**Kick-off: four-rotor 30 L spraying drone**

Provincial plant-protection stations need an aircraft for paddies and orchards that are too wet or steep for a tractor. They buy by open tender and lend the machines to village crews. Bids are scored on price, on spares that fit every aircraft of the type, and on field repairs with hand keys only. We plan 1,000 a year at a works cost of €4,000, with one battery and without the tank module.

What it must do:
- Carry 30 L (30 kg) of liquid. With the tank empty it may weigh 50 kg, including 4 kg for the tank module.
- Give 390 N of peak thrust at each rotor, for gusts.
- Fly at least 7 minutes from a full tank on one battery.
- Use 68.4 V batteries, to suit the stations' chargers. One person changes a battery without tools, so 17 kg at most. Three in rotation must last through a 30 °C day with cells under 60 °C.
- Fold by hand to 1,100 × 900 × 900 mm for a pickup. Open, it may be 4 m across, to use farm tracks.
- Stand daily spray, dust and hosing down.

What it must fit:
- The tank module drops in from above on four feet, 334 mm apart lengthways and 360 mm across. The front feet are pegs, 26 × 24 mm with 5 mm corner radii and 12 mm long; the rear feet sit on 20 mm balls. Below its feet the tank is 290 mm wide and reaches from 30 mm ahead of the front feet to 260 mm behind them. It may stand up to 12° nose-down. It takes 68 V at 4 A and a CAN line.
- A nozzle rod hangs under each motor by a 19.5 mm neck with a nut. Crop may pull it sideways with 20 N, 300 mm below its mount.

We cut and bend sheet and tube, mill, turn, wire and assemble. Suppliers cover forgings, castings, extrusions, composites, mouldings, rubber, springs, motors, circuit boards and coatings.

# The design

**Loads that follow from the brief**

At the mass limit the aircraft takes off at 50 + 30 = 80 kg, which is 785 N, or 196 N a rotor. Four rotors at 390 N give 1,560 N, twice that weight. The full tank module presses on its feet with about 340 N. At full thrust on a 76 kg aircraft this becomes 340 × 1,560 / 746 ≈ 710 N. With the tank's middle 115 mm behind the front feet, each of these bears about 230 N. The arm root sees 390 N at the end of the arm.

**Decisions**

1. **Two beams with an open bay.** The tank drops in from above on feet 360 mm apart. A closed centre box would block its way, so two side beams run directly under the feet and two cross members join them. The beams are 40 × 55 × 2.5 mm box tube in 6061-T6. If the rear rotors' lift is taken to the middle with no relief from the masses, 390 N × 0.676 m = 264 N m gives 38 MPa. The battery stands behind the tank. On top of it, it would have to come off before every change of tank.

2. **Propellers of 1,092 mm.** Hover power falls as the diameter grows. At 80 kg each rotor needs about 10 N m at 2,400 rpm, so the four take 10.2 kW at the shafts and, at an estimated 80 % efficiency, about 12.8 kW from the pack. Tank module and avionics add 0.3 kW. With 80 % of 2.05 kWh that is 7.5 minutes. Propellers of 800 mm would take 1.37 times the rotor power and last 5.5 minutes, which misses the target. Propellers of 1,300 mm with the same 260 mm between discs would need arms about 190 mm longer, and the folded length would pass 1.3 m.

3. **Direct-drive motors.** A 111 × 24 mm stator is rated at 10.5 N m against the 10 N m of hover at the mass limit. An 18 mm stator would rate 7.9 N m and overheat. Full speed, 3,400 rpm, takes about 20 N m; the controller allows 22. The bearings are a 6202 and a 6002 with centres 24 mm apart. An estimated 27 N m of turning moment from the propeller in forward flight puts 1.1 kN on each.

4. **Arms that pass each other when folded.** The hinges on one side are 598 mm apart and each arm is 692 mm to its rotor, so folded arms must overlap. The hinge pins are rolled 14° about the arm: a front arm swings back and down, a rear arm forward and up, through 120°. The beams also rise 10.5° to the rear, which puts the rear roots 104 mm above the front ones. With level beams the folded front propeller would strike the rear hinge. The tank accepts this tilt.

5. **Carbon arm tubes, 50 × 46 mm.** At the socket's mouth 390 N × 0.58 m gives 65 MPa. Aluminium of the same section would weigh 600 g against 335 g, over 1 kg more per aircraft.

6. **A hinge without play.** The moment at the hinge is 390 × 0.692 = 270 N m. The socket's shoulders bear on the fork's cheeks on one side and the 12 mm pin pulls on the other, with about 5 kN, or 59 MPa in shear where its end is tapped M6. A hand lever hooks behind a pin on the fork, goes 2° past centre and draws the shoulders together. An eccentric sleeve takes up wear. A spring hook holds the lever's tongue until a thumb draws it back. A screwed collar would also clamp, but a crew can leave it half tight without seeing it.

7. **Moulded folding blades.** Moulded nylon serves the cost aim; laid-up carbon would be lighter but takes handwork on 8,000 blades a year. The nylon is filled with carbon fibre, which is dearer than glass but stronger and lighter: a proof load of twice the blade's pull would use all the strength of moist glass-filled nylon. At full speed a blade pulls 0.22 kg × 0.174 m × (356 rad/s)² ≈ 4.85 kN. A brass bush with two knurled fins takes this into a solid eye, at 25 MPa on the 12 mm bore.

8. **Pods clamped to the tube.** Two cast halves grip it. A peg of the upper half stands in a hole of the tube, so the motor can't turn or slide. The lower half carries the nozzle plate. The speed controller sits on the tube in the rotor's wash.

9. **Battery on unequal guides.** It slides down two guides of different width, so it goes in one way only, and a steel leaf latches it. Once home it rests on the guides, not on its socket, whose blades float 1 mm. Finned plates in both wide walls take heat from the edges of the 16 middle cells; the two end cells lose theirs through their neighbours.

10. **Power and leads.** Full thrust takes about 540 A for seconds; pack and plug bear 600 A for 10 s. Two copper bars in a gasketed tub share it out. Leads run inside cross members, beams and arm tubes, and pass each hinge with slack, so crop can't catch them. Each arm parts at one sealed plug on the deck. The arms have no fuses: a blown one would drop a four-rotor aircraft. Avionics and tank module have 3 A and 8 A fuses.

**Making**

- Die-cast A380: forks, arm sockets, leg sockets, pod halves, motor bases, bells and controller housings. Each tool makes 2,000 to 4,000 parts a year, which pays for it against milling from solid. Walls have draft, and only fits, bolt seats and holes are machined.
- Sawn, and mostly drilled in jigs: beams, cross members, sleeves, bus bars. The heat plates are sawn from a finned extrusion.
- Laser-cut 5052: decks, floors, nozzle plates, seat rims. The propeller caps are laser-cut 7075, the hubs milled.
- Turned: shafts, hinge pins, spacers, tank studs, blade bushes. Shafts and pins are hardened and ground.
- Moulded: blades, seats, guides, tub, clips, covers, battery case.
- Bent: the 20 × 2 mm skid tubes. Latch levers and catches are laser-cut and formed.
- Bought: carbon tubes, stators and magnet rings, cells and manager, connectors, flight controller, radio and sensors.

**Assembly and service**

1. Bolt forks, sleeves and beams to the cross members; add decks and skids.
2. Add clips, tank seats, studs and battery guides.
3. Fit the bus tub with the rear floor, thread the leads, screw their lugs down from above and close the tub.
4. Mount the electronics under their canopy.
5. Build motors and arms on the bench, pin each arm into its fork and plug it in.
6. Fit covers, propellers and battery.

A crew can change a matched pair of blades or a whole arm with hand keys, and also a worn battery socket, battery catch or seat rim, or a broken lamp lens. For these the tapping screws have six-lobe sockets; cross recesses would need a screwdriver. A bad motor or speed controller means a new arm in the field, because the leads are soldered inside the sealed speed controller.

**Check against the brief**

The model that follows doesn't have plugs at the speed controllers, for the motors' leads and the others. These plugs, the blades' spin tests, the distance of the fence and the other open sums and tests below hold up its release.

- 30 L and tank fit: met; the seats' openings and the studs stand at 334 × 360 mm, tilted 10.5° of the 12° allowed. The 290 mm tank has 320 mm between the beams, with 47 mm free ahead of the front feet and 280 mm behind them.
- Tank supply: met; a sealed socket gives 68 V through the 8 A fuse, and a CAN line.
- 50 kg without liquid: to be weighed. The budget of 41 kg leaves out the tank module; the estimate is about 42 kg without it and 46 kg with it. The 1 kg over budget has to be saved, or the budget raised within the 46 kg that the brief leaves.
- 390 N a rotor: to be tested.
- 7 minutes: to be tested; 7.5 worked out.
- Battery: 68.4 V and change without tools met; about 14.5 kg estimated, to be weighed.
- Cells under 60 °C: to be tested; about 52 °C estimated, and more in the two end cells, which has to be worked out. Three batteries in rotation: not shown; the time to charge and cool each one has to be set against two flights.
- Folded size: met, about 970 × 790 × 790 mm. Open: met, 3.2 m tip to tip.
- Nozzle rod: met; 20 N × 300 mm, half to each side of the hole, gives 77 MPa in the 3 mm plate and about 140 MPa at the hole's edge, where 5052-H32 yields at 193 MPa.
- Spray and hosing: to be tested.
- Hand keys only: met for blades, arms, the battery socket, battery catch, seat rims and lamp lenses, missed for a motor or a speed controller alone, which needs soldering. The motor's leads and the controller's others must have sealed plugs, for which room has to be found.
- Common spares: not shown; holes drilled in jigs and the latch's eccentric sleeve should let a spare arm fit any aircraft, but the tolerances of the hinge's cast faces have to be added up against the sleeve's 1 mm of throw.
- €4,000: not costed; prices at 1,000 a year have to be added up. Castings, moulded blades and folding by hand serve it.

Weak spots: the motors have only 5 % of continuous torque in hand at the mass limit, on an estimated load. The winding's temperature at 30 °C must be worked out and measured; if it is too high, the stator must be taller. The blades' strength is unproven. On a spin rig, moist blades must first stand the proof load of twice their pull, and others show their life. Loss of one rotor loses the aircraft. The flight controller must therefore hold it inside a fence, clear of people by the distance it can travel as it falls. This distance has to be worked out from its speed, its height, the slope below and the time in which the other rotors stop.

design.py (build123d, millimetres) builds the pieces and their assembly, and ends with product, the parts list, where each made piece names the folder of its shop programs. Its other words: bodies: what moves as one, the first standing still; joins: how the copies of a body hold; joints: a tree, each at 0 in the pose drawn; stops: copies that meet at the end of a range; cables: drawn only; order: each copy with the way it comes from, and how far; show: about six seconds of the product at work; bends: pressed aside as the other moves; carries: the load of its use; yearly: how many are made in a year; spec: the ratings, loads, sizes and flows of such a product; drives: what moves each axis; tools: tool points with their payload; balances: it walks, flies, swims or balances. Part 1 of 5:

FILE: design.py
"""Four-rotor 30 L spraying drone with folding arms, as it stands without its tank module. The nose points to -x, the left side is -y."""
import functools
from collections import Counter, namedtuple
from math import atan2, cos, degrees, hypot, radians, sin, sqrt, tan

from build123d import *


DRAFT = 1.5  # on castings and mouldings
SPLIT = 0.3  # each half of a clamp stops this short of the tube's middle
STOCK, LEAD_IN = 0.5, 0.5  # on cast faces that are machined; the chamfer at the mouth of a fit

# Frame. Its own axes: x along the beams, origin in the middle of the bay.
FRAME_Z, PITCH = 460, 10.5  # the beams rise toward the rear
BEAM_L, BEAM_W, BEAM_H, BEAM_Y = 750, 40, 55, 180
BEAM_WALL, BEAM_R = 2.5, 3
CROSS_X, CROSS_W, CROSS_WALL = 310, 84, 2  # cross members under the covers
CROSS_L = 2 * BEAM_Y - BEAM_W
PORT_X, PORT_Z, PORT_BOSS, PORT_CORE = 36, 12, 11, 5  # screw ports of the cross member
PORTS = [(i * PORT_X, k * PORT_Z) for i in (-1, 1) for k in (-1, 1)]
SLEEVE_D, SLEEVE_WALL = 11, 2.2  # keeps the frame bolts from crushing the beam
LEG_SLEEVE = (5.4, 8, BEAM_H - BEAM_WALL)  # the same for the leg bolts
SCREW_RIB, RIVET_NUTS = (9, 5), {4: (6, 10), 5: (7, 12)}  # give threads their length in thin walls
NUT_HEAD, NUT_PLAIN = 1, 4  # a rivet nut's countersunk head, and the depth at which its thread starts
LEAD_HOLE, FORK_PASS_D = 30, 21.5  # for the leads, in the beam's inner wall, and through its outer wall and the fork
FORK_DOWEL, FORK_DOWELS = (6, 14), [(i * PORT_X, 0) for i in (-1, 1)]  # a round and a diamond pin set a fork on its beam
DIAMOND_SHANK, DIAMOND_NOSE, DIAMOND_LAND = (8, 5), (5.9, 4.5), 1.5  # the shank is shut in between a blind hole and the beam
SPARE_HOLES, SPARE_D = [(-205, 7), (-205, -7)], 4  # in the beam's inner wall; they air it
SHEET = 2  # decks and floors
DECK_Z = BEAM_H / 2 + SHEET
DECK_END, DECK_Y, FLOOR_Y, NOSE_END, TAIL_END = 394, 194, 148, 436, 411
FLOOR_SCREW_X = 22
FLOOR_SCREWS = [(CROSS_X + i * FLOOR_SCREW_X, j * 110) for i in (-1, 1) for j in (-1, 1)]
COVER_SCREWS = [(x, j * y) for x, y in ((257, 146), (370, 128)) for j in (-1, 1)]
DECK_PASS_X, DECK_PASS_Y = 294, 30  # leads go down into the cross member
LEAD_PASS_D, PLUG_PASS_D = 19, 23  # lined, the wider hole passes an arm's plug or a main lead's lug
AERIAL_PASS, SENSOR_PASS, SMALL_PASS_D = (CROSS_X, 128), (384, 69), 12
SEAT_X, SEAT_H, SEAT_TOP, SEAT_SLOPE, SEAT_EAR_D = -192, 24, (48, 38), 18, 9
SEAT_EARS = [(i * 25, j * 18) for i in (-1, 1) for j in (-1, 1)]
SEAT_FOOT, SEAT_RIBS_X, SEAT_RIB_T = (42, 36), (-14, 0, 14), 2
SEAT_WALL, SEAT_EAR_H, SEAT_SCREWS = 3, 10, [(-7, 0), (7, 0)]
RIM_WINDOW, RIM_SLOT = (28, 26, 3, (4, 0)), (4, 20, 1.5, (-17, 0))  # length, width, radius and place
STUD_X, STUD_BALL, STUD_H = 146, 20, 24

# Skids: flat hoops, splayed about the beams.
SKID_D, SKID_R, SPLAY = 20, 40, 13.5
SKID_WALL = 2
FOOT_D, FOOT_L, FOOT_X = 48, 62, (-259, 267)
FOOT_GROOVES, FOOT_GROOVE_W, FOOT_GROOVE_D = (-15, -4, 7), 4.5, 35
SKID_RUN = [(-342, 24), (-186, 24), (-95, 102), (115, 102), (205, 24), (356, 24)]  # corners, as x and height over the floor
LEG_FLOOR, LEG_PIN, LEG_BOSS, LEG_BEND = 6, 20, 32, 48  # depths under the beam
LEG_BOLT, LEG_FLANGE = 21, 7

# Arms and hinges. Hinge axes: x out along the arm, y toward the latch, z along the pin.
ROOT, SWEEP, ARM = (299, 224, 52), 57, 692
ROLL, FOLD = 14, 120  # the rolled pin takes a front arm down and a rear arm up
TUBE_D, TUBE_START, TUBE_END = 50, 20, 66
TUBE_WALL = 2
PIN_Y, PIN_D, PIN_HEAD, PIN_SEAT = -16, 12, 18, 34
BUSH_D, BUSH_L, BUSH_FLANGE = 16, 15, (20, 1.5)
HOUSING_Y, RIB_TOP, RIB_T, RIB_COUNT = (-32, 28), 39, 3, 4  # fork and socket share their sides and their ribs
RIB_PITCH = (HOUSING_Y[1] - HOUSING_Y[0] - RIB_T) / (RIB_COUNT - 1)
BAYS = [(HOUSING_Y[0] + RIB_T + n * RIB_PITCH, HOUSING_Y[0] + (n + 1) * RIB_PITCH) for n in range(RIB_COUNT - 1)]
CHEEK_R, CHEEK_IN, CHEEK_OUT = PIN_Y - HOUSING_Y[0], 28, 34.5
FORK_FLANGE, FORK_DRAFT, FORK_TIP = 9.5, 1, 73.3
BOLT_SEAT, BOLT_WELL = 5.5, 11  # the frame bolts' heads are sunk, clear of the folded arm
FORK_EDGE = [(-4, 1.6), (14, FORK_FLANGE), (108, FORK_FLANGE), (140, 7)]  # the flange thins at both ends, clear of the folded arm and of the hook
FORK_CORE = (3.5, 40)  # depth and draft of the hollows behind the cheeks and the lug
FORK_HOLLOWS = [(-35, 30, 33.3, 14), (-35, 32.5, -30.5, 14), (50, 68, 0, 11)]  # from x, to x, y and width
FORK_PLAN = [(-39, -43, 4), (21, -43, 6), (73, -9, 5), (73, 9, 5), (42, 48, 6), (27, 48, 6), (20, 43, 6), (-39, 43, 4)]
KNUCKLE_Z, KNUCKLE_BOSS = 26.4, 22
GLUE_GAP, SEAT_DRAFT = 0.1, 0.7  # round the tube in its socket; of that seat before it is bored
SOCKET_OUT, BAY_ENDS, BAY_FLOOR = 29, (73, 64, 73), 9  # the middle bay stops at the cross bolt
KNUCKLE_CORES = [[(8, -28), (23, -28), (16.5, -17.5), (13, -17.5)], [(5.5, -4), (14.5, -4), (14.5, -11), (11, -11)]]  # behind the bushes
NOSE_X, NOSE_ANGLE = 81, 45  # the housing tapers into the collar here
BARREL_D, COLLAR_D, COLLAR_END, BARREL_END = 57, 61, 92, 112
CROSS_BOLT_X, CROSS_BOLT_SEAT, CROSS_BOLT_WELL = 74, 31, 14
LATCH_PIVOT, LATCH_REACH, LATCH_SLANT, LATCH_OPEN = (76, 59), 38, 17, 29.5
EAR_Z, EAR_T, EAR_R, EAR_ROOT, LATCH_SLEEVE_D, CATCH_PIN = 12.5, 6, 9, (52, 74), 9, (8, 30)
CATCH_PIN_D = CATCH_PIN[0]  # its crowned ends stand clear of the lever's hooks
LATCH_SET, LATCH_PAST = 1, 2  # the sleeve's throw takes up the hinge's play; shut, the hook is so many degrees past centre
LATCH_SCREW = (LATCH_PIVOT[0], LATCH_PIVOT[1] - LATCH_SET)  # turned either way, the sleeve sets the lever's tongue deeper in its catch
LEVER_R = 3  # inside the bends
LEVER_T, LEVER_W, LEVER_HEEL, LEVER_L, LEVER_PIVOT_Z = 2, 24, -6, 98, 12
LEVER_EYE, LEVER_EYE_D = (84, 11.5), 5  # near the tip, for a seal or a lanyard
TONGUE = (7, 12)  # length and width, on the lever's end
LEAF_T, LEAF_W, LEAF_FOOT, LEAF_RIVETS = 0.4, 22, 32, (17, 27)
NOSE_FLAT, NOSE_R, NOSE_TURN, NOSE_LIP = 1, 2, 135, 3  # the curl ends in a lip: it is the ramp, and the thumb draws it back
LEAF_BITE, LEAF_PRESS = 3, 0.2  # the hook reaches so far over the tongue, and presses on it so that it can't rattle
CLIP_REACH, CLIP_WALL, CLIP_MOUTH, CLIP_LIP, CLIP_SCREWS = 150, 7, 44, 5, (69, 83)
CLIP_W, REAR_CLIP_W = 22, 36
CLIP_LOOP, CLIP_LOOP_T, CLIP_SLOT = (-18, 12, 42), 3.5, (7, 22, 2, (3, 0))  # on the rear clip's upper jaw, for a strap: from, to and height; its wall; its slot
CLIP_TURN = -7.5  # the mouth faces the way that the tube comes in

# Pods. Axes: x out along the arm, z up the motor's shaft, origin on the tube's axis.
POD_START, SADDLE_X, SADDLE_Y, SADDLE_TOP, SADDLE_DECK = -52, 42, 26.5, 34, 4
SWELL_X, SWELL_Y, SWELL_RUN = 38, 34, 9  # the sleeve swells to an oval that takes in its screws
POD_SCREWS, POD_SEAT, POD_WELL = [(i * 31, j * 29.5) for i in (-1, 1) for j in (-1, 1)], 6, 7.6
POD_PEG_X, POD_PEG_D = -31, 6  # stands in a hole of the tube, and so sets the motor upright and in its place
POD_RIVET_X, POD_RIVET_ANGLE = 52, 30
PAD_X, PAD_Z, NOZZLE_PLATE = 10, 42, (62, 46, 3)
NOZZLE_SCREWS = [(PAD_X + i * 20, j * 14) for i in (-1, 1) for j in (-1, 1)]
BASE_D, BASE_FLOOR, BASE_RIM = 118, 37.5, 42
STATOR_D, STATOR_BORE, STATOR_Z, STATOR_H, SLOTS, POLES = 111, 70, 44, 24, 36, 42
STATOR_KEY = (4, 2, 6)  # width, depth and height of the tab that turns the stator's leads to their notch
SHAFT_D, BEARING_Z, SPACER_L, BEARING_LIP = 15, 38, 14, 27
LOWER_BEARING, UPPER_BEARING = (35, 11, 21.4), (32, 9, 20.4)  # 6202 and 6002: outside, width and inner ring; the upper one passes the lower one's seat freely
SPACER_Z = BEARING_Z + LOWER_BEARING[1]
BEARING_TOP = SPACER_Z + SPACER_L + UPPER_BEARING[1]
SHAFT_HEAD = (24, 3)  # centres the propeller hub
SHAFT_WASHER = (6.4, 20, 3)  # bridges the shaft's foot, and takes the end screw's pull out to the inner ring
MOTOR_PCD = 52
BASE_SCREWS = [(MOTOR_PCD / 2 * cos(radians(a)), MOTOR_PCD / 2 * sin(radians(a))) for a in (45, 135, 225, 315)]
HUB_SCREWS = [(MOTOR_PCD / 2 * cos(radians(a)), MOTOR_PCD / 2 * sin(radians(a))) for a in (65, 115, 245, 295)]
BELL_D, BELL_RIM, BELL_TOP, VENTS, VENT_W = 122, 71, 81, 20, 14
RING_BORE, MAGNET_BORE = 118, 112
HUB_D, HUB_T, HUB_END_R, HUB_WALL, HUB_WALL_Y = 64, 11, 17, (13, 18), 19
PIVOT_X, PIVOT_D, ROOT_T, ROOT_R, WASHER_T, CAP_T, CAP_W, LOCK_T = 40, 12, 16, 21.5, 1, 4, 32, 2
EYE_BUSH = (PIVOT_D, 20, ROOT_T)  # moulded into the solid eye; it spreads the blade's 5 kN at full speed
EYE_FIN = (36, 1.4)  # two knurled fins key the bush, and part the eye into three layers that freeze without voids
WAVE_WASHER, WAVE_GAP = (13, 24, 0.5), 0.7  # DIN 137 M12, drawn flat; pressed into this gap, it holds a blade with about 0.5 N m
HUB_GAP = ROOT_T + 2 * WASHER_T + WAVE_GAP
BLADE_Z = BELL_TOP + HUB_T + WASHER_T + ROOT_T / 2
CAP_Z = BELL_TOP + HUB_T + HUB_GAP
BLADE_EDGE, ROOT_FLANK, ROOT_END = 0.8, (14, 24), 46
BLADE_SKIN, GROOVE_W, GROOVE_Y = 4.4, 4, (3.7, 11.2)  # grooves under the neck, so that it moulds without voids
GROOVE_END, GROOVE_DRIFT, GROOVE_FAN = 122, 8.5, 1.5  # they start clear of the eye, fan out and drift toward the leading edge
FLANK_GROOVE = (15.5, 2.4, 18, 17.4)  # length, width, x and y of a short one inside each flank
CAMBER = 0.04  # of the chord
BLADE_ROWS = [  # radius, leading edge y and z, trailing edge y and z, thickness
    (60, 19, 0, -19, 0, 14), (75, 20, 2, -23, -3, 13.5), (95, 24, 6, -30, -8, 11), (120, 29, 9, -39, -11, 8.7), (150, 33, 12, -47, -13, 6.5), (185, 35, 12, -49, -14, 6),
    (220, 33, 10, -46, -12, 6), (260, 28, 8, -40, -9, 6), (300, 23, 6, -36, -7, 5.9), (350, 20, 5, -33, -5, 5.5), (400, 17, 4, -30, -3.5, 4.8), (450, 14, 3.5, -27, -2.5, 4),
    (500, 10, 2.5, -23, -2, 3.1), (546, 4, 1.5, -17, -1, 2.2)]
ROTOR_ANGLES = (62, -64, -25, 45)
ESC_X, ESC_Y, ESC_Z, ESC_ROOF, ESC_TOP, ESC_WALL = (-205, -63), 23, 29, 38.5, 57, 2.5
ESC_HUMP, ESC_WAIST, WAIST_Z = -133, (-99, -81), 49
HUMP_RIBS, HUMP_RIB, WAIST_FINS, WAIST_FIN = 8, (1.6, 0.6), 6, (7, 3)
FINS_ALONG, FINS_ACROSS, FIN_PITCH, FIN = 8, 5, (7.5, 9), (4.6, 6)
STRAP_X, STRAP_W, STRAP_T, STRAP_SCREW_Y, ESC_EAR = (-165, -105), 16, 2.5, 30, 5
ESC_SCREWS = [(x, j * STRAP_SCREW_Y) for x in STRAP_X for j in (-1, 1)]
WAIST_SCREWS, WAIST_EAR, WAIST_LUG = [(sum(ESC_WAIST) / 2, j * 26.5) for j in (-1, 1)], 17, 9  # on the housing, and on the tray
TRAY_T, ESC_PASS_D, ESC_COLLAR_D = 2.5, 18, 20.6  # a collar of the tray lines the tube's hole
PHASE_D, PHASE_PITCH, PHASE_Z, SENSE_D, SENSE_Y = 4.6, 5.5, 40, 2, -10  # leads to the windings and to their thermistor
BOARD_T = 1.6
ESC_BOARD, ESC_BOARD_T, ESC_BOARD_X, ESC_BOARD_Z = (132, 39), 2, sum(ESC_X) / 2, 30.6
ESC_BOARD_HOLES = [(i * 62, j * 14) for i in (-1, 1) for j in (-1, 1)]
SWITCH_X, SWITCH_PITCH, THERMAL_PAD = -27, 19, (50, 30, 1.2)  # the power transistors
ESC_PADS = {"plus": (25.5, 4.2), "minus": (25.5, -4.2), "signal": (32.7, 1.8), "lamp": (32.7, 5.9), "thermistor": (64, -8.5)}
ESC_PHASE_PADS = [(14.6, -4.2), (6, 0), (14.6, 4.2)]
LAMP_D, LAMP_H, LENS_D, LENS_H, LENS_T, LAMP_SCREW_R = 57, 9, 36, 22, 2.5, 24.5
LAMP_SCREWS = [(LAMP_SCREW_R * cos(radians(a)), LAMP_SCREW_R * sin(radians(a))) for a in (45, 135, 225, 315)]
LAMP_BOARD_D, LAMP_BOARD_Z, LAMP_BOARD_HOLES, LAMP_SEAL = 32, 7, [(-11.5, 0), (11.5, 0)], (37, 1.5)

# Battery. It stands plumb; origin in the middle of its floor.
PACK_AT, PACK_X, PACK_Y, PACK_SEAM, PACK_H = (188, 0, 285), 59, 120, 268, 335
PACK_WALL, PACK_DRAFT = 2.5, 0.55
CHANNEL_X, CHANNEL_DEPTH, LEDGE_Z = {-1: 22, 1: 28}, 8, 255
PACK_CORNER, CHANNEL_CORNER = 7, 0.5  # at the top; the draft shrinks the first and widens the second on the way down
CATCH_LUG = (15, 4)  # on the right side, whose wider channel keeps the battery from going in the wrong way round
PACK_SCREWS = [(i * 50, j * 111) for i in (-1, 1) for j in (-1, 1)]
WELL_Z, DRAIN_D = 290, 2.5
HOOD_END, HOOD_Y, HOOD_TOP = 119, 52, 318
DISH_X, DISH_Y, DISH_Z = -14, 58, 331  # finger room under the handle
MANAGER, MANAGER_Z, MANAGER_SCREWS = (106, 120, 14), 296, [(i * 49, j * 43) for i in (-1, 1) for j in (-1, 1)]
VENT_L, VENT_H, VENT_Z, VENT_BEVEL = 78, 11, 316, 3.2
LID_STEP, LID_STEP_Z = 1, 288  # the lid's walls step in above a band
PANEL_X, PANEL = -38, (22, 66)
HANDLE_X, HANDLE_W, HANDLE_T, HANDLE_RISE = 10, 26, 4, 16
KEEPER_Y, KEEPER, KEEPER_SCREW = 90, (66, 30, 12), 24
HANDLE_SLIDE = 17  # the tail slides in so far, and the grip rises 38 over the dish
CELLS, CELL = 18, (102, 11, 245)
HEAT_PLATE, HEAT_PLATE_Z, HEAT_RIM = (164, 216, 1.8), 128, 8  # one in each wide wall, bonded by its rim behind a window
LINER_T = 0.2  # insulates a heat plate from the pouches' edges
HEAT_FINS, HEAT_FIN, HEAT_FIN_PITCH, HEAT_FIN_L = 16, (1.8, 9), 9.5, 196
DAM, SCUPPER, SCUPPER_Y = (96, 14), (16, 3), 76  # what the vents let in runs off through the scuppers, and not over the plug
POLE_ROOT, POLE_SOCKET, POLE_PLUG_D, POLE_Z = (24, 92), (-42, 52), 16, 285  # each pole's lead lies in a loop under the manager
TAP_ROOT, TAP_SOCKET_X, TAP_PLUG = (-22, 92), 4, (30, 9, 8)  # the harness of cell taps and thermistors
PLUG_GRIP = 0.08  # of those plugs' sealing noses in the manager
PLUG_X, PLUG, PLUG_SCREW_Y, PLUG_Z = 94, (30, 84), 36, (272, 286, 308)  # foot of the socket, mating face and top of the plug
PLUG_EAR, PLUG_GAP = 3, 1  # the battery rests on its guides, never on the socket
PLUG_BLADES, PLUG_BLADE, PLUG_PINS = [(0, 8 * n - 28) for n in range(8)], (12, 2, 14), [(-10, y) for y in (6, 12, 18)]  # four blades a pole, and the data pins
GUIDE_H, GUIDE_WALL, GUIDE_FLOOR, GUIDE_DRAFT, GUIDE_SCREWS, GUIDE_RIBS = 100, 3, 3.4, 0.5, (32, 54), (21, 43, 67)
GUIDE_FIT = 0.3  # the nose is so much wider than the channel's mouth is drawn, which leaves 0.25 a side
CATCH_T, CATCH_W, CATCH_R, CATCH_SCREWS = 0.8, 27, 3.5, (67, 85)
CATCH_PRESS = 0.3  # the battery bends it aside so far when it is home
CATCH_RISE, CATCH_THUMB, CATCH_FLARE = 26, 18, 25  # its straight part ends so far over the ledge, and its end flares out for the thumb
CARRIER_SCREW_Y = 60

# Covers, in the frame's axes.
COVER_T, COVER_SILL, FRONT_EDGE, REAR_EDGE = 2.5, 31, 3.5, 12
INSERT = (5.6, 8.1)  # threaded inserts in the bosses
FRONT_FOOT, FRONT_SLOPE, FRONT_TAPER = -30, 2.5, 0.9  # toward the nose the roof rises, and its section shrinks to this share
FRONT_CROWN, FRONT_SHOULDER, FRONT_STEP, FRONT_WING = 107, (88, 100), (100, 81), (188, 67)  # on the rear wall, as y and z
FRONT_PLAN = ((-253, 98), (-248, 106), (-248, 124), (-235, 132), (-235, 201), (-424, 201), (-428, 138), (-432, 88), (-446, 34))  # right half
FRONT_FACET, FRONT_TONGUE = 45, (50, 8)  # the angle of the wings' bevel; width and depth of the tongue under the rear wall
REAR_FOOT, REAR_WING, REAR_STEP, REAR_SLOPE = -52, 84, 6, 19
REAR_FACET, REAR_HEM = (392, 52), (128, -44)  # where the tail's bevel starts, and its angle; from this y outward the lower edge stands higher
REAR_PLAN = ((346, 66), (280, 66), (280, 130), (240, 130), (240, 214), (402, 214, 24), (412, 108), (421, 90))  # right half
REAR_ARCH = [(230, 68), (350, 42), (353, 27), (385, 21), (388, -60), (230, -60)]  # over hinge and latch
TOWER_X, TOWER_Y, TOWER_LEAN, TOWER_STEPS = 314, 171, 9, [(36, 4), (32, 11), (28.5, 25)]  # radius at the foot, height
WINDOW_Z, WINDOW_D = -15, 20

# Electrics under the covers
BUS_X, BUS, BUS_Z = (384, 401), (15, 140, 5), (-21, -11)  # the minus bar stands higher, so that its lugs clear the plus bar
MAIN_Y, FUSED_Y, FRONT_FEED_Y, REAR_FEED_Y, BUS_SCREW_Y = 26, 38, 50, 63, 12
TUB_X, TUB_Y, TUB_TOP, TUB_WALL, TUB_END_D = (354.5, 411.5), 87, 22, 2, 8
TUB_EAR, TUB_LID_T, TUB_SKIRT, TUB_VENT = 11, 2.5, 7, (383, 0)
TUB_LID_SCREWS = [(x, j * (TUB_Y + 4.5)) for x in (362, 404) for j in (-1, 1)]
LUG, MAIN_LUG, SMALL_LUG = (5, 11, 1.2, 8, 20), (6, 15, 1.6, 12.4, 26), (4, 8, 0.8, 4.6, 15)  # screw, palm's width and thickness, barrel, reach; DIN 46234 for 6, 35 and 1.5 mm2
FUSE, FUSE_THREAD, FUSE_CAP_THREAD, FUSE_MOUTH, FUSE_TOP = (6.3, 32), 13, 10, -11.5, 33  # the holder's ends, from the floor of the tub
FUSE_HOLDERS = [(366.5, j * 73) for j in (-1, 1)]  # the avionics' on the left, the payload's on the right
DATA_JOINT, DATA_JOINT_Z = (8, 20, 7), 15
MAIN_D, FEED_D, SIGNAL_D, SMALL_D = 11, 5.5, 4, 3  # leads, over their insulation
ARM_PLUG_Y, ARM_PLUG_X, ARM_PLUG_D, ARM_PLUG_Z = 108, (312, 332, 360), 18, 10  # back of the plug, mating face, back of the receptacle
ARM_PASS_X, FEED_PASS_X, FEED_PASS_Z = 292, 380, -4  # an arm's leads come up through the deck at the first, and their supply at the second
CANOPY_X, CANOPY_Y, CANOPY_H, CANOPY_WALL, CANOPY_FLANGE = (264, 398), 80, 56, 2, 3
GASKET_T, GASKET_GAP, CANOPY_EAR = 3, 2, 4.5
CANOPY_SCREWS = [(x, j * 88) for x in (263, 397) for j in (-1, 1)]
PAYLOAD_AT, PAYLOAD_THREAD = (366, -69), 16
VENT_THREAD, CANOPY_VENTS = 12, [(372, j * 28) for j in (-1, 1)]  # in the deck under the canopy, facing down
HUB_BOARD, HUB_BOARD_X, HUB_BOARD_LIFT = (56, 120), -362, 10
HUB_BOARD_HOLES = [(x, y) for x in (-24, 5) for y in (-56, 0, 56)]
HUB_PLUGS = {"minus": (16, -2), "plus": (16, 2), "front left": (18, -33), "rear left": (18, -45), "front right": (18, 33), "rear right": (18, 45), "left antenna": (8, -45), "right antenna": (8, 45),
             "status lamp": (8, -33), "battery": (8, 33), "autopilot power": (-5, -15), "autopilot throttle": (-5, 0), "autopilot data": (-5, 17), "radio": (-6, -45), "camera": (-19, -45), "radar": (-19, 45),
             "payload": (-14, 0)}
PLUG_H, ANTENNA = 6, (315, 169)
AUTOPILOT_X, AUTOPILOT, DAMPER_T = -298, (60, 42, 18), 3
AUTOPILOT_SOCKETS = {"autopilot power": (-22, -11, 8), "autopilot throttle": (-13, 0, 15), "autopilot data": (-22, 10, 13)}  # x, y and length, in its top
RADIO_AT, RADIO = (-300, -58), (62, 20, 46)
CAMERA_X, CAMERA = -412, (32, 40, 34)
RADAR_X, RADAR = -376, (60, 74, 18)
STATUS_LAMP = (22, 5)

TAP_DRILL = {3: 2.5, 4: 3.3, 5: 4.2, 6: 5, 8: 6.8}
THREAD_PITCH = {3: 0.5, 4: 0.7, 5: 0.8, 6: 1, 8: 1.25}
X, Y, Z = Vector(1, 0, 0), Vector(0, 1, 0), Vector(0, 0, 1)
FLIP = Rot(180, 0, 0)


# ---------------------------------------------------------------- Where the links stand

def point(place, *at):
    return (place * Pos(*at)).position


def way(place, *along):
    return point(place, *along) - place.position


def facing(at, z_dir, x_dir=None):
    return Plane(tuple(at), x_dir=x_dir and tuple(x_dir), z_dir=tuple(z_dir)).location


def folded(hinge):
    return hinge * Pos(0, PIN_Y) * Rot(0, 0, -FOLD) * Pos(0, -PIN_Y)


def clip_place(hinge, end, side):
    """On the folded tube: z along it, x out of the beam, y toward the clip's screws."""
    along = way(folded(hinge), 1, 0, 0)
    along = Vector(along.X, 0, along.Z).normalized()
    toward = Vector(-along.Z, 0, along.X)
    toward = toward * (1 if toward.Z * end < 0 else -1)
    return facing(point(folded(hinge), CLIP_REACH, 0, 0), (Y * side).cross(toward), Y * side)


CORNERS = {"rear left": (1, -1), "front left": (-1, -1), "rear right": (1, 1), "front right": (-1, 1)}
SIDES = (-1, 1)
FRAME = Pos(0, 0, FRAME_Z) * Rot(0, -PITCH, 0)
REAR, FRONT = FRAME, FRAME * Rot(0, 0, 180)
ARMS = [facing((i * ROOT[0], j * ROOT[1], FRAME_Z + i * ROOT[2]), Z, (i * cos(radians(SWEEP)), j * sin(radians(SWEEP)), 0)) for i, j in CORNERS.values()]
TUBES = [arm * Rot(j * ROLL, 0, 0) for arm, (i, j) in zip(ARMS, CORNERS.values())]
HINGES = [tube * Rot(180 * (i == j), 0, 0) for tube, (i, j) in zip(TUBES, CORNERS.values())]
PINS = [hinge * Pos(0, PIN_Y) * Rot(180 * (i == j), 0, 0) for hinge, (i, j) in zip(HINGES, CORNERS.values())]
FORKS = [hinge * Plane.YZ.location for hinge in HINGES]
LEVER_PLACE = Pos(*LATCH_PIVOT) * Rot(0, 0, -LATCH_SLANT) * Rot(90, 0, 0) * Pos(0, 0, -LEVER_PIVOT_Z)
CATCH_PIN_AT = (LATCH_PIVOT[0] - LATCH_REACH, LATCH_PIVOT[1])
NOSE_AT = point(LEVER_PLACE, LEVER_L + TONGUE[0] - LEAF_BITE + NOSE_R + LEAF_T, 0, LEAF_PRESS - NOSE_R - LEAF_T)  # the middle of the bend that bears on the tongue
CURL_R = (NOSE_AT.Y - NOSE_R - TUBE_D / 2) / 2 - LEAF_T
LEAF_PLACE = facing((NOSE_AT.X + NOSE_FLAT, TUBE_D / 2, 0), Y, -X)
CLIPS = [clip_place(hinge, *corner) for hinge, corner in zip(HINGES, CORNERS.values())]
CLIP_BACK = BEAM_Y + BEAM_W / 2 - abs(CLIPS[0].position.Y)
PODS = [arm * Pos(ARM, 0, 0) for arm in ARMS]
LAMPS = [pod * facing((TUBE_END, 0, 0), X, Y) for pod in PODS]
ROTORS = [Pos(pod.position) * Rot(0, 0, angle) for pod, angle in zip(PODS, ROTOR_ANGLES)]
ANTICLOCKWISE, CLOCKWISE = (0, 3), (1, 2)
BLADES = [[rotor * Rot(0, 0, a) * Pos(PIVOT_X, 0, BLADE_Z) for a in (0, 180)] for rotor in ROTORS]
HOOPS = [FRAME * Pos(0, j * BEAM_Y, -BEAM_H / 2) * Rot(j * SPLAY, 0, 0) for j in SIDES]
LEGS = [HOOPS[j > 0] * Pos(i * CROSS_X, 0, 0) * Rot(0, 0, 180 * (j > 0)) * FLIP for i, j in CORNERS.values()]
PACK = Pos(*PACK_AT)
GUIDES = [facing((PACK_AT[0], j * CROSS_L / 2, PACK_AT[2] + LEDGE_Z), Y * -j, X * -j) for j in SIDES]
GUIDE_L = CROSS_L / 2 - PACK_Y + CHANNEL_DEPTH
CATCH_Z = GUIDE_L - CHANNEL_DEPTH + CATCH_PRESS - CATCH_T  # its seat on the guide
CATCH_PLACE = GUIDES[1] * facing((0, -CATCH_RISE, CATCH_Z + CATCH_T), -Z, Y)
CARRIER = PACK * Pos(PLUG_X, 0, PLUG_Z[0])


def on_hoop(x, height):
    """A point of the skid, from its place over the floor into the hoop's plane."""
    at = point(FRAME.inverse(), x, 0, height)
    return at.X, (at.Z + BEAM_H / 2) / cos(radians(SPLAY))


SKID_PATH = [(-CROSS_X, -LEG_FLOOR), (-CROSS_X, -LEG_BEND), *(on_hoop(*p) for p in SKID_RUN), (CROSS_X, -LEG_BEND), (CROSS_X, -LEG_FLOOR)]
SKID_WAY = (Vector(*SKID_PATH[3]) - Vector(*SKID_PATH[2])).normalized()
FEET = [hoop * facing((x, 0, s), (SKID_WAY.X, 0, SKID_WAY.Y)) for hoop in HOOPS for x, s in (on_hoop(x, FOOT_D / 2) for x in FOOT_X)]


# ---------------------------------------------------------------- Sketches and features

def outline(corners, r=0):
    """A face through corners (x, y) or (x, y, radius)."""
    corners = [(*c, r)[:3] for c in corners]
    if sum(a[0] * b[1] - a[1] * b[0] for a, b in zip(corners, corners[1:] + corners[:1])) < 0:
        corners.reverse()
    with BuildSketch(mode=Mode.PRIVATE) as face:
        Polygon(*(c[:2] for c in corners), align=None)
        for x, y, radius in corners:
            if radius:
                fillet(face.vertices().sort_by_distance((x, y, 0))[0], radius)
    return face.sketch


def plate(x0, x1, y0, y1, r=0):
    return outline([(x0, y0), (x1, y0), (x1, y1), (x0, y1)], r)


def centred(length, width, r=0, at=(0, 0)):
    return plate(at[0] - length / 2, at[0] + length / 2, at[1] - width / 2, at[1] + width / 2, r)


def discs(d, centres=((0, 0),)):
    with BuildSketch(mode=Mode.PRIVATE) as face:
        with Locations(*centres):
            Circle(d / 2)
    return face.sketch


def both_sides(half):
    """A whole outline from its corners on the +y side."""
    return [*half, *((c[0], -c[1], *c[2:]) for c in reversed(half))]


def inset(corners, by):
    """The corners of an outline whose sides have all moved inward."""
    turn = 1 if sum(a[0] * b[1] - a[1] * b[0] for a, b in zip(corners, corners[1:] + corners[:1])) > 0 else -1
    moved = []
    for a, b, c in zip(corners[-1:] + corners[:-1], corners, corners[1:] + corners[:1]):
        m, n = (Z.cross(Vector(*q[:2]) - Vector(*p[:2])).normalized() * turn for p, q in ((a, b), (b, c)))
        shift = (m + n) * (by / (1 + m.dot(n)))
        moved.append((b[0] + shift.X, b[1] + shift.Y, *b[2:]))
    return moved


def lean(height, draft=DRAFT):
    return height * tan(radians(draft))


def pad(sketch, z0, z1, draft=0, mode=Mode.ADD, on=Plane.XY):
    """Extrudes from z0 to z1, narrowing by the draft on the way."""
    start = Plane(on.offset(z0).origin, z_dir=on.z_dir * (z1 - z0))
    solids = [Solid.extrude(face, on.z_dir * (z1 - z0)) for face in (on.offset(z0) * sketch).faces()]
    if draft:
        solids = [solid.draft([f for f in solid.faces() if abs(f.normal_at().dot(on.z_dir)) < 0.5], start, draft) for solid in solids]
    return Compound(solids) if mode == Mode.PRIVATE else add(solids, mode=mode)


def pocket(sketch, z0, z1, draft=0, on=Plane.XY):
    return pad(sketch, z0, z1, draft, Mode.SUBTRACT, on)


def dish(sketch, z0, z1, draft, r, mode=Mode.SUBTRACT):
    """A pocket from z0 to z1, with its floor rounded into its walls."""
    with BuildPart(mode=Mode.PRIVATE) as room:
        pad(sketch, z0, z1, draft)
        fillet(room.edges().group_by(Axis.Z)[0 if z1 < z0 else -1], r)
    return add(room.part, mode=mode)


def turned(profile, mode=Mode.ADD, on=Plane.XY):
    """Revolves corners (radius, z) about the z axis."""
    return revolve((on * (Plane.XZ * outline(profile))).faces(), Axis(on.origin, on.z_dir), mode=mode)


# kind: drill, ream, tap, or blind tap with its core hole beyond; sunk: the depth of a chamfer at its mouth
Bore = namedtuple("Bore", "at along d depth kind sunk", defaults=("drill", 0))


def bores(centres, z, d, depth, kind="drill", sunk=0):
    """Holes from height z: downward, or upward if the depth is negative."""
    return [Bore((x, y, z), (0, 0, -1 if depth > 0 else 1), d, abs(depth), kind, sunk) for x, y in centres]


def drill(holes):
    tools = []
    for hole in holes:
        entry = Plane(Vector(hole.at) - Vector(hole.along), z_dir=hole.along)
        tools.append(Solid.make_cylinder(hole.d / 2, hole.depth + 1, entry))
        if hole.kind == "blind tap":
            tools.append(Solid.make_cylinder(TAP_DRILL[hole.d] / 2, hole.depth + 1 + 3 * THREAD_PITCH[hole.d], entry))
        if hole.sunk:
            tools[-1] += Solid.make_cone(hole.d / 2 + hole.sunk + 0.2, hole.d / 2 - 0.2, hole.sunk + 0.4, entry.offset(0.8))
    add(tools, mode=Mode.SUBTRACT)


def mirrored(holes, axis=1):
    flip = lambda v: tuple(-c if k == axis else c for k, c in enumerate(v))
    return [hole._replace(at=flip(hole.at), along=flip(hole.along)) for hole in holes]


def half_barrel(d, x0, x1, mode=Mode.ADD, foot=SPLIT):
    """The upper half of a round along x, with draft on its ends."""
    with BuildPart(mode=Mode.PRIVATE) as barrel:
        pad(discs(d), x0 - 1, x1 + 1, on=Plane.YZ)
        pad(plate(x0, x1, -d, d), foot, d, DRAFT, Mode.INTERSECT)
    return add(barrel.part, mode=mode)


def bent_leaf(foot, arm, angle, radius, thickness, width):
    """A strip whose foot lies on z = 0 from x = foot to 0, where it bends up by the angle. Returns the plane of the arm's outer face, x along it from the bend."""
    middle, heading = radius + thickness / 2, X.rotate(Axis.Z, 180 - angle)
    with BuildSketch(mode=Mode.PRIVATE) as edge:
        with BuildLine():
            Line((foot, thickness / 2), (0, thickness / 2))
            end = JernArc((0, thickness / 2), (-1, 0), middle, -angle) @ 1
            Line(end, end + heading * arm)
        trace(line_width=thickness)
    pad(edge.sketch, -width / 2, width / 2, on=Plane.XZ)
    along, inward = Vector(heading.X, 0, heading.Y), Vector(heading.Y, 0, -heading.X)
    return Plane(Vector(end.X, 0, end.Y) - inward * (thickness / 2), x_dir=along, z_dir=inward)


# ---------------------------------------------------------------- Frame

def beam_holes(side):
    """Of the left beam, whose outer face is -y; the right one has them mirrored."""
    local = (FRAME * Pos(0, -BEAM_Y, 0)).inverse()
    outer, wall = -BEAM_W / 2, BEAM_WALL + 1.5
    holes = []
    for end in (-CROSS_X, CROSS_X):
        holes += [Bore((end + x, outer, z), (0, 1, 0), SLEEVE_D + 0.2, wall + 2) for x, z in PORTS]
        holes += [Bore((end + x, -outer, z), (0, -1, 0), 6.6, wall) for x, z in PORTS]
        holes += [Bore((end, outer, 0), (0, 1, 0), FORK_PASS_D, wall), Bore((end, -outer, 0), (0, -1, 0), LEAD_HOLE, wall)]
        holes += [Bore((end + x, outer, z), (0, 1, 0), FORK_DOWEL[0], wall, "ream") for x, z in FORK_DOWELS]
        holes += [hole for k, d in ((-1, 5.5), (1, LEG_SLEEVE[1] + 0.2)) for hole in bores([(end - LEG_BOLT, 0), (end + LEG_BOLT, 0)], k * BEAM_H / 2, d, k * wall)]
    holes += [Bore(tuple(point(local * clip, CLIP_BACK, y, 0)), (0, 1, 0), RIVET_NUTS[4][0], wall, sunk=NUT_HEAD) for clip in CLIPS[:2] for y in CLIP_SCREWS]
    holes += [Bore(tuple(point(local * GUIDES[0], 0, y, 0)), (0, -1, 0), RIVET_NUTS[5][0], wall, sunk=NUT_HEAD) for y in GUIDE_SCREWS]
    holes += [Bore((x, -outer, z), (0, -1, 0), SPARE_D, wall) for x, z in SPARE_HOLES]
    holes += bores([(SEAT_X + x, y) for x, y in SEAT_SCREWS], BEAM_H / 2, RIVET_NUTS[4][0], wall, sunk=NUT_HEAD)
    holes += bores([(STUD_X, 0)], BEAM_H / 2, RIVET_NUTS[5][0], wall, sunk=NUT_HEAD)
    return holes if side < 0 else mirrored(holes)


def side_beam(side):
    with BuildPart() as beam:
        pad(centred(BEAM_W, BEAM_H, BEAM_R), -BEAM_L / 2, BEAM_L / 2, on=Plane.YZ)
        pocket(centred(BEAM_W - 2 * BEAM_WALL, BEAM_H - 2 * BEAM_WALL, BEAM_R - BEAM_WALL), -BEAM_L / 2, BEAM_L / 2, on=Plane.YZ)
        drill(beam_holes(side))
    return beam.part


def make_side_beam_left():
    return side_beam(-1)


def make_side_beam_right():
    return side_beam(1)


def cross_section():
    with BuildSketch() as section:
        RectangleRounded(CROSS_W, BEAM_H, BEAM_R)
        RectangleRounded(CROSS_W - 2 * CROSS_WALL, BEAM_H - 2 * CROSS_WALL, BEAM_R - CROSS_WALL, mode=Mode.SUBTRACT)
        for x, k in ((-FLOOR_SCREW_X, -1), (FLOOR_SCREW_X, -1), (DECK_PASS_X - CROSS_X, 1)):
            add(centred(*SCREW_RIB, 1, (x, k * (BEAM_H - SCREW_RIB[1] - 1) / 2)))
        with Locations(*PORTS):
            Circle(PORT_BOSS / 2)
            Circle(PORT_CORE / 2, mode=Mode.SUBTRACT)
    return section.sketch


CARRIER_SCREWS = [(DECK_PASS_X, j * CARRIER_SCREW_Y) for j in SIDES]
DECK_PASSES = [(DECK_PASS_X, j * DECK_PASS_Y) for j in SIDES]
ARM_PASSES, FEED_PASSES = ([(x, j * ARM_PLUG_Y) for j in SIDES] for x in (ARM_PASS_X, FEED_PASS_X))
LUG_Z, MAIN_LUG_Z = ([z + BUS[2] + lug[3] / 2 for z in BUS_Z] for lug in (LUG, MAIN_LUG))  # of the barrels, plus and minus
# Ways for the leads through the outer wall, as y, z and size: into the bus carrier, and beside it to the arms' receptacles.
BUS_PASSES = [*((j * MAIN_Y, z, PLUG_PASS_D) for j, z in zip(SIDES, MAIN_LUG_Z)), *((j * FRONT_FEED_Y, sum(LUG_Z) / 2, LEAD_PASS_D) for j in SIDES)]
SIDE_PASSES = [(j * ARM_PLUG_Y, FEED_PASS_Z, LEAD_PASS_D) for j in SIDES]
CROSS_HOLES = [
    *(Bore((x, j * CROSS_L / 2, z), (0, -j, 0), 6, 18, "tap") for x, z in PORTS for j in SIDES),
    *bores([(x - CROSS_X, y) for x, y in DECK_PASSES + ARM_PASSES], BEAM_H / 2, PLUG_PASS_D, 7),
    *bores([(x - CROSS_X, y) for x, y in CARRIER_SCREWS], BEAM_H / 2, 4, 8, "tap"),
    *bores([(x - CROSS_X, y) for x, y in FLOOR_SCREWS], -BEAM_H / 2, 4, -8, "tap"),
    *bores([(0, j * AERIAL_PASS[1]) for j in SIDES], BEAM_H / 2, SMALL_PASS_D, 4),
    *(Bore((CROSS_W / 2, y, z), (-1, 0, 0), d, 12) for y, z, d in BUS_PASSES + SIDE_PASSES)]


def make_cross_member():
    with BuildPart() as member:
        pad(cross_section(), -CROSS_L / 2, CROSS_L / 2, on=Plane.XZ)
        drill(CROSS_HOLES)
    return member.part


def make_crush_sleeve():
    with BuildPart() as sleeve:
        pad(discs(SLEEVE_D), 0, BEAM_W - BEAM_WALL)
        pocket(discs(SLEEVE_D - 2 * SLEEVE_WALL), 0, BEAM_W)
    return sleeve.part


def make_leg_sleeve():
    return ring(*LEG_SLEEVE)


LEG_BOLTS = [(CROSS_X + i * LEG_BOLT, j * BEAM_Y) for j in SIDES for i in (-1, 1)]
HUB_POSTS = [(-HUB_BOARD_X - x, y) for x, y in HUB_BOARD_HOLES]
CROSS_FACE = CROSS_X - CROSS_W / 2


def deck_plate(inner, outer, holes):
    with BuildPart() as deck:
        pad(outline(both_sides([*inner, (CROSS_FACE, 136), (249, 136), (249, 156), (CROSS_FACE, 162), (CROSS_FACE, DECK_Y), (DECK_END - 26, DECK_Y), (DECK_END, 150), *outer]), 4), 0, SHEET)
        for d, centres in ((5.5, LEG_BOLTS), (4.5, COVER_SCREWS), (PLUG_PASS_D, DECK_PASSES + ARM_PASSES), (LEAD_PASS_D, FEED_PASSES), *holes):
            pocket(discs(d, centres), 0, SHEET)
    return deck.part


def make_deck():  # the rear one
    """A bay in its tail lays the bus carrier open from above."""
    ear = TUB_LID_SCREWS[1]
    bay = [(DECK_END, TUB_Y + 4), (ear[0] + 10, TUB_Y + 4, 2), (ear[0] + 6, ear[1] + 6, 2), (CROSS_X + CROSS_W / 2 - 0.5, ear[1] + 6)]
    return deck_plate([], bay, [(4.5, CARRIER_SCREWS), (SMALL_PASS_D, both_sides([AERIAL_PASS]))])


CANOPY_PASSES, CLINCH_D = [*both_sides([SENSOR_PASS]), PAYLOAD_AT], 4.2
CLINCH_HOLES = bores(CANOPY_SCREWS, SHEET, CLINCH_D, SHEET)


def front_deck_blank():
    return deck_plate([(CANOPY_X[0] - 6.5, 94), (CROSS_FACE, 104)], [(DECK_END, 108), (CANOPY_X[1] + 7, 96)], [(3.4, HUB_POSTS), (SMALL_PASS_D, CANOPY_PASSES), (VENT_THREAD + 0.3, CANOPY_VENTS)])


def make_front_deck():
    with BuildPart() as deck:
        add(front_deck_blank())
        drill(CLINCH_HOLES)
    return deck.part


def canopy_plan(by=0):
    return plate(CANOPY_X[0] + by, CANOPY_X[1] - by, by - CANOPY_Y, CANOPY_Y - by, 7 - by)

def make_canopy():
    """Keeps spray and wash water off the hub board, the flight controller and the radio. Its feet stop on the deck when the gasket is squeezed by a third."""
    with BuildPart() as canopy:
        pad(canopy_plan(), 0, CANOPY_H, 1)
        fillet(canopy.edges().group_by(Axis.Z)[-1], 4)
        pad(canopy_plan(-CANOPY_FLANGE), 0, CANOPY_EAR - GASKET_GAP, 1)
        for x, y in CANOPY_SCREWS:
            inward = 1 if x < sum(CANOPY_X) / 2 else -1
            pad(outline([(x - inward * 4.5, y * 1.05, 4), (x + inward * 4.5, y * 1.05, 4), (x + inward * 14, y * 0.89), (x - inward * 1, y * 0.83)]), 0, CANOPY_EAR - GASKET_GAP, 1)
        pad(discs(7, CANOPY_SCREWS), 0, -GASKET_GAP, 1)
        with BuildPart(mode=Mode.SUBTRACT) as room:
            pad(canopy_plan(CANOPY_WALL), 0, CANOPY_H - CANOPY_WALL, 1)
            fillet(room.edges().group_by(Axis.Z)[-1], 4 - CANOPY_WALL)
        pocket(discs(3.4, CANOPY_SCREWS), CANOPY_EAR - GASKET_GAP, -GASKET_GAP, 0.5)
    return canopy.part


def make_canopy_gasket():
    with BuildPart() as gasket:
        pad(canopy_plan(-CANOPY_FLANGE) - canopy_plan(CANOPY_WALL), 0, GASKET_T)
    return gasket.part


def floor_plate(plan, holes):
    with BuildPart() as floor:
        pad(outline(both_sides([(CROSS_FACE, FLOOR_Y), *plan]), 6), 0, SHEET)
        for d, centres in ((4.5, FLOOR_SCREWS), (12, COVER_SCREWS[2:]), *holes):
            pocket(discs(d, centres), 0, SHEET)
    return floor.part


BUS_CARRIER_SCREWS = [(TUB_X[0] + 12, 0), *((TUB_X[1] - 12, j * (TUB_Y - 9)) for j in SIDES)]
CAMERA_SCREWS = [(-CAMERA_X, j * 12) for j in SIDES]
RADAR_SCREWS = [(-RADAR_X + i * 16, i * 28) for i in (-1, 1)]


def make_rear_floor():
    return floor_plate([(TAIL_END - 11, FLOOR_Y), (TAIL_END - 7, 104), (TAIL_END, TUB_Y)], [(3.4, BUS_CARRIER_SCREWS), (FUSE_THREAD + 0.6, FUSE_HOLDERS)])


def make_front_floor():
    return floor_plate([(NOSE_END - 18, FLOOR_Y), (NOSE_END - 14, 80), (NOSE_END, 30)], [(3.4, CAMERA_SCREWS + RADAR_SCREWS), (10, [(-RADAR_X, 0)]), (PAYLOAD_THREAD + 0.3, [PAYLOAD_AT])])


def seat_plan():
    """Four ears stand out from its corners."""
    (x, y), (side, flank), r = SEAT_EARS[-1], (size / 2 for size in SEAT_TOP), SEAT_EAR_D / 2
    ear = [(side, y - r - 3, 4), (x + r, y - r + 1, r - 0.5), (x + r, y + r, r), (x - r + 1, y + r, r - 0.5), (x - r - 3, flank, 4)]
    return outline(both_sides([*ear, *((-c[0], *c[1:]) for c in reversed(ear))]))


def make_tank_seat():
    """A ribbed cup on the beam, for the front foot of the tank."""
    (length, width), under = SEAT_TOP, SEAT_H - SEAT_WALL
    with BuildPart() as seat:
        pad(seat_plan(), SEAT_H, under, 1)
        pad(centred(length - 2, width - 2, 11), under, 0, SEAT_SLOPE)
        pad(discs(SEAT_EAR_D - 2, SEAT_EARS), under, SEAT_H - SEAT_EAR_H, 2)
        for x in SEAT_RIBS_X:
            pad(centred(SEAT_RIB_T + 0.5, SEAT_FOOT[1], at=(x, 0)), under, 0, 0.75)
        pad(centred(SEAT_FOOT[0], SEAT_RIB_T + 0.5), under, 0, 0.75)
        dish(centred(length - 2 * SEAT_WALL, width - 2 * SEAT_WALL, 9), SEAT_H, SEAT_WALL, SEAT_SLOPE, SEAT_WALL / 2)
        pocket(discs(4.5, SEAT_SCREWS), SEAT_WALL, 0, 0.5)
        pocket(discs(2.4, SEAT_EARS), SEAT_H, SEAT_H - SEAT_EAR_H + 1.5, 0.5)
    return seat.part


def make_seat_rim():
    """Takes the wear as the tank drops in."""
    with BuildPart() as rim:
        pad(seat_plan(), 0, SHEET)
        for opening in (centred(*RIM_WINDOW), centred(*RIM_SLOT), discs(3.2, SEAT_EARS)):
            pocket(opening, 0, SHEET)
    return rim.part


STUD_NECK, STUD_FOOT, STUD_BORE, STUD_SEAT, STUD_COVE = 14, 22, 9, 17, 2


def stud_outline():
    """From the top of the ball down to the foot, as radius and height."""
    r, centre, cove = STUD_BALL / 2, STUD_H - 8, STUD_NECK / 2 + STUD_COVE
    drop = sqrt((r + STUD_COVE) ** 2 - cove ** 2)
    blend = Vector(cove, -drop) * (r / (r + STUD_COVE)) + Vector(0, centre)
    with BuildLine(mode=Mode.PRIVATE) as line:
        ThreePointArc((sqrt(r * r - (STUD_H - centre) ** 2), STUD_H), (r, centre), blend)
        RadiusArc(blend, (STUD_NECK / 2, centre - drop), -STUD_COVE)
        Line((STUD_NECK / 2, centre - drop), (STUD_NECK / 2, 3 + STUD_COVE))
        RadiusArc((STUD_NECK / 2, 3 + STUD_COVE), (cove, 3), -STUD_COVE)
        Polyline((cove, 3), (STUD_FOOT / 2 - 0.5, 3), (STUD_FOOT / 2, 2.5), (STUD_FOOT / 2, 0))
    return line.wire()


def make_tank_stud():
    """A ball for the rear foot of the tank."""
    edge = stud_outline()
    ends = sorted((edge @ 0, edge @ 1), key=lambda p: p.Y)
    with BuildPart() as stud:
        with BuildSketch(Plane.XZ):
            with BuildLine():
                add(edge)
                Polyline(ends[0], (0, 0), (0, STUD_H), ends[1])
            make_face()
        revolve(axis=Axis.Z)
        pocket(discs(5.5), 0, STUD_H)
        pocket(discs(STUD_BORE), STUD_SEAT, STUD_H)
    return stud.part


CLIP_FOOT = 7
CLIP_HOLES = [Bore((CLIP_BACK + CLIP_FOOT, y, 0), (-1, 0, 0), 4.5, CLIP_FOOT + 1) for y in CLIP_SCREWS]


def clip_slot(reach=1):
    """Through the strap's loop; drawn by a slide."""
    return pad(centred(*CLIP_SLOT), CLIP_LOOP[2] - CLIP_LOOP_T - 1, CLIP_LOOP[2] + reach, -2, Mode.PRIVATE, Plane.XZ)


def arm_clip_moulding(width):
    r, back, mouth, top = TUBE_D / 2, CLIP_BACK, CLIP_MOUTH / 2, CLIP_SCREWS[1] + 7
    lip, neck = sqrt(r * r - mouth * mouth), CLIP_SCREWS[0] - 8
    with BuildSketch() as shape:
        Circle(r + CLIP_WALL)
        add(outline(both_sides([(lip - 4, r + 3), (lip + CLIP_LIP, mouth + CLIP_LIP + 4, 2), (lip + CLIP_LIP + 4, mouth + 3.5)])).rotate(Axis.Z, CLIP_TURN))  # lips that lead the tube in
        add(outline([(back, top, 2), (back, 30, 6), (-r - 4, -12), (0, 0), (-10, r + 4), (back + CLIP_FOOT + 12, neck - 3, 3), (back + CLIP_FOOT, neck, 1.5), (back + CLIP_FOOT, top, 2)]))
        Circle(r, mode=Mode.SUBTRACT)
        add(outline(both_sides([(0, mouth), (lip + 2, mouth), (lip + 22, mouth + 14)])).rotate(Axis.Z, CLIP_TURN), mode=Mode.SUBTRACT)
    with BuildSketch() as bay:
        add(outline([(back + 4.5, 31.5), (-r - 1.5, -7), (0, 0), (-13, r + 1), (back + CLIP_FOOT + 9.5, neck - 7), (back + 4.5, neck - 4)]))
        Circle(r + 5.5, mode=Mode.SUBTRACT)
        fillet(bay.vertices(), 1.2)
    with BuildPart() as clip:
        pad(shape.sketch, 0, width / 2, 0.75)
        pocket(bay.sketch, width / 2, 2.5, 2)  # cored out to an even wall
        with BuildPart(mode=Mode.SUBTRACT):  # the foot narrows toward its round end
            pad(plate(neck, top + 1, 0, width), back - 1, back + CLIP_FOOT + 1, on=Plane.YZ)
            pocket(outline(both_sides([(neck - 1, width / 2 + 1), (top - 0.5, CLIP_W / 2 - 3, 6)])), back - 1, back + CLIP_FOOT + 1, on=Plane.YZ)
        mirror(about=Plane.XY)
    return clip.part


def rear_clip_moulding():
    (x0, x1, top), r = CLIP_LOOP, TUBE_D / 2
    corners = [(x0 - 14, -6), (x0, -top, 8), (x1, -top, 4), (x1, -r), (0, -r)]
    with BuildSketch() as loop:
        add(outline(corners))
        add(outline([c[:2] for c in inset(corners, CLIP_LOOP_T)], 1.5), mode=Mode.SUBTRACT)
        Circle(r + CLIP_WALL - 1, mode=Mode.SUBTRACT)
    with BuildPart() as clip:
        pad(loop.sketch, 0, REAR_CLIP_W / 2, 0.75)
        mirror(about=Plane.XY)
        add(clip_slot(), mode=Mode.SUBTRACT)
        add(arm_clip_moulding(REAR_CLIP_W))
    return clip.part


def make_arm_clip():
    with BuildPart() as clip:
        add(arm_clip_moulding(CLIP_W))
        drill(CLIP_HOLES)
    return clip.part


def make_rear_arm_clip():
    with BuildPart() as clip:
        add(rear_clip_moulding())
        drill(CLIP_HOLES)
    return clip.part


# ---------------------------------------------------------------- Skids

SKID_HOLES = [Bore((x - SKID_D / 2, 0, -LEG_PIN), (1, 0, 0), 5, SKID_D + 1) for x in (-CROSS_X, CROSS_X)]


def make_skid():
    with BuildPart() as skid:
        with BuildLine(Plane.XZ) as path:
            FilletPolyline(*SKID_PATH, radius=SKID_R)
        with BuildSketch(Plane((SKID_PATH[0][0], 0, SKID_PATH[0][1]))):
            Circle(SKID_D / 2)
            Circle(SKID_D / 2 - SKID_WALL, mode=Mode.SUBTRACT)
        sweep(path=path.wire())
        drill(SKID_HOLES)
    return skid.part


LEG_BASE = Plane((0, 0, 0), x_dir=(1, 0, 0), z_dir=Z.rotate(Axis.X, SPLAY))  # the underside of the beam
LEG_HOLES = [*(Bore((i * LEG_BOLT, 0, 0), tuple(LEG_BASE.z_dir), 5, LEG_FLANGE + 2, "tap") for i in (-1, 1)), Bore((-15, 0, LEG_PIN), (1, 0, 0), 5, 31)]


def leg_socket_casting():
    with BuildPart() as socket:
        pad(centred(2 * LEG_BOLT + 15, 33, 7), -6, 14, DRAFT)
        pad(centred(80, 60), 0, LEG_FLANGE, mode=Mode.INTERSECT, on=LEG_BASE)
        pad(discs(SKID_D + 10), -5, LEG_BOSS, DRAFT)
        split(bisect_by=LEG_BASE, keep=Keep.TOP)
        pocket(discs(SKID_D + 0.6), LEG_BOSS, LEG_FLOOR, 0.55)
    return socket.part


def make_leg_socket():
    with BuildPart() as socket:
        add(leg_socket_casting())
        drill(LEG_HOLES)
    return socket.part


def make_foot():
    r, half, root = FOOT_D / 2, FOOT_L / 2, FOOT_GROOVE_D / 2
    grooves = [c for z in FOOT_GROOVES for c in ((r, z - FOOT_GROOVE_W / 2, 1.5), (root, z - FOOT_GROOVE_W / 3, 1), (root, z + FOOT_GROOVE_W / 3, 1), (r, z + FOOT_GROOVE_W / 2, 1.5))]
    with BuildPart() as foot:
        turned([(SKID_D / 2 - 0.2, -half), (r, -half + 1.5, 6), *grooves, (r, half - 1.5, 6), (SKID_D / 2 - 0.2, half)])  # stretched onto the skid
    return foot.part


# ---------------------------------------------------------------- Hinge and latch

# The fork's own axes: z out along the arm, x toward the latch, y along the pin.
FORK_FROM_FRAME = FORKS[0].inverse() * FRAME
BEAM_FACE = Plane(FORK_FROM_FRAME * facing((CROSS_X, -BEAM_Y - BEAM_W / 2, 0), Y * -1, X))
ACROSS_PIN = Plane((0, 0, 0), x_dir=(1, 0, 0), z_dir=(0, -1, 0))
FORK_THROUGH = FORK_FLANGE + 0.5
FORK_HOLES = [Bore(tuple(BEAM_FACE.from_local_coords(place)), tuple(BEAM_FACE.z_dir), *sizes) for places, *sizes in (
    (PORTS, 6.6, FORK_THROUGH), ([(0, 0)], FORK_PASS_D, FORK_THROUGH), (FORK_DOWELS[:1], FORK_DOWEL[0], FORK_THROUGH, "ream"), (FORK_DOWELS[1:], DIAMOND_SHANK[0], DIAMOND_SHANK[1] + 0.5, "blind ream")) for place in places]
FLANGE_END = Plane(Axis((FORK_PLAN[0][0], 0, 0), Z).intersect(BEAM_FACE), x_dir=BEAM_FACE.z_dir.cross(X.cross(BEAM_FACE.z_dir)), z_dir=X.cross(BEAM_FACE.z_dir))
CHEEK_ROOT, CHEEK_STOCK = -64, 0.3
BUSH_LANE, BUSH_LANE_FOOT, LANE_R = (-50, PIN_Y + 18.5), -10.5, 8  # the cheeks are milled parallel where the bushes go in and bear


def cheek_plan():
    """Round the pin, with a straight front for the open stop and a straight flank for the folded one."""
    reach = CHEEK_R - CHEEK_ROOT
    flank = PIN_Y - CHEEK_R / cos(radians(DRAFT))
    return outline([(flank + lean(CHEEK_ROOT), CHEEK_ROOT), (HOUSING_Y[1] + lean(reach, FORK_DRAFT), CHEEK_ROOT), (HOUSING_Y[1], CHEEK_R, 1), (flank + lean(CHEEK_R), CHEEK_R, CHEEK_R)])
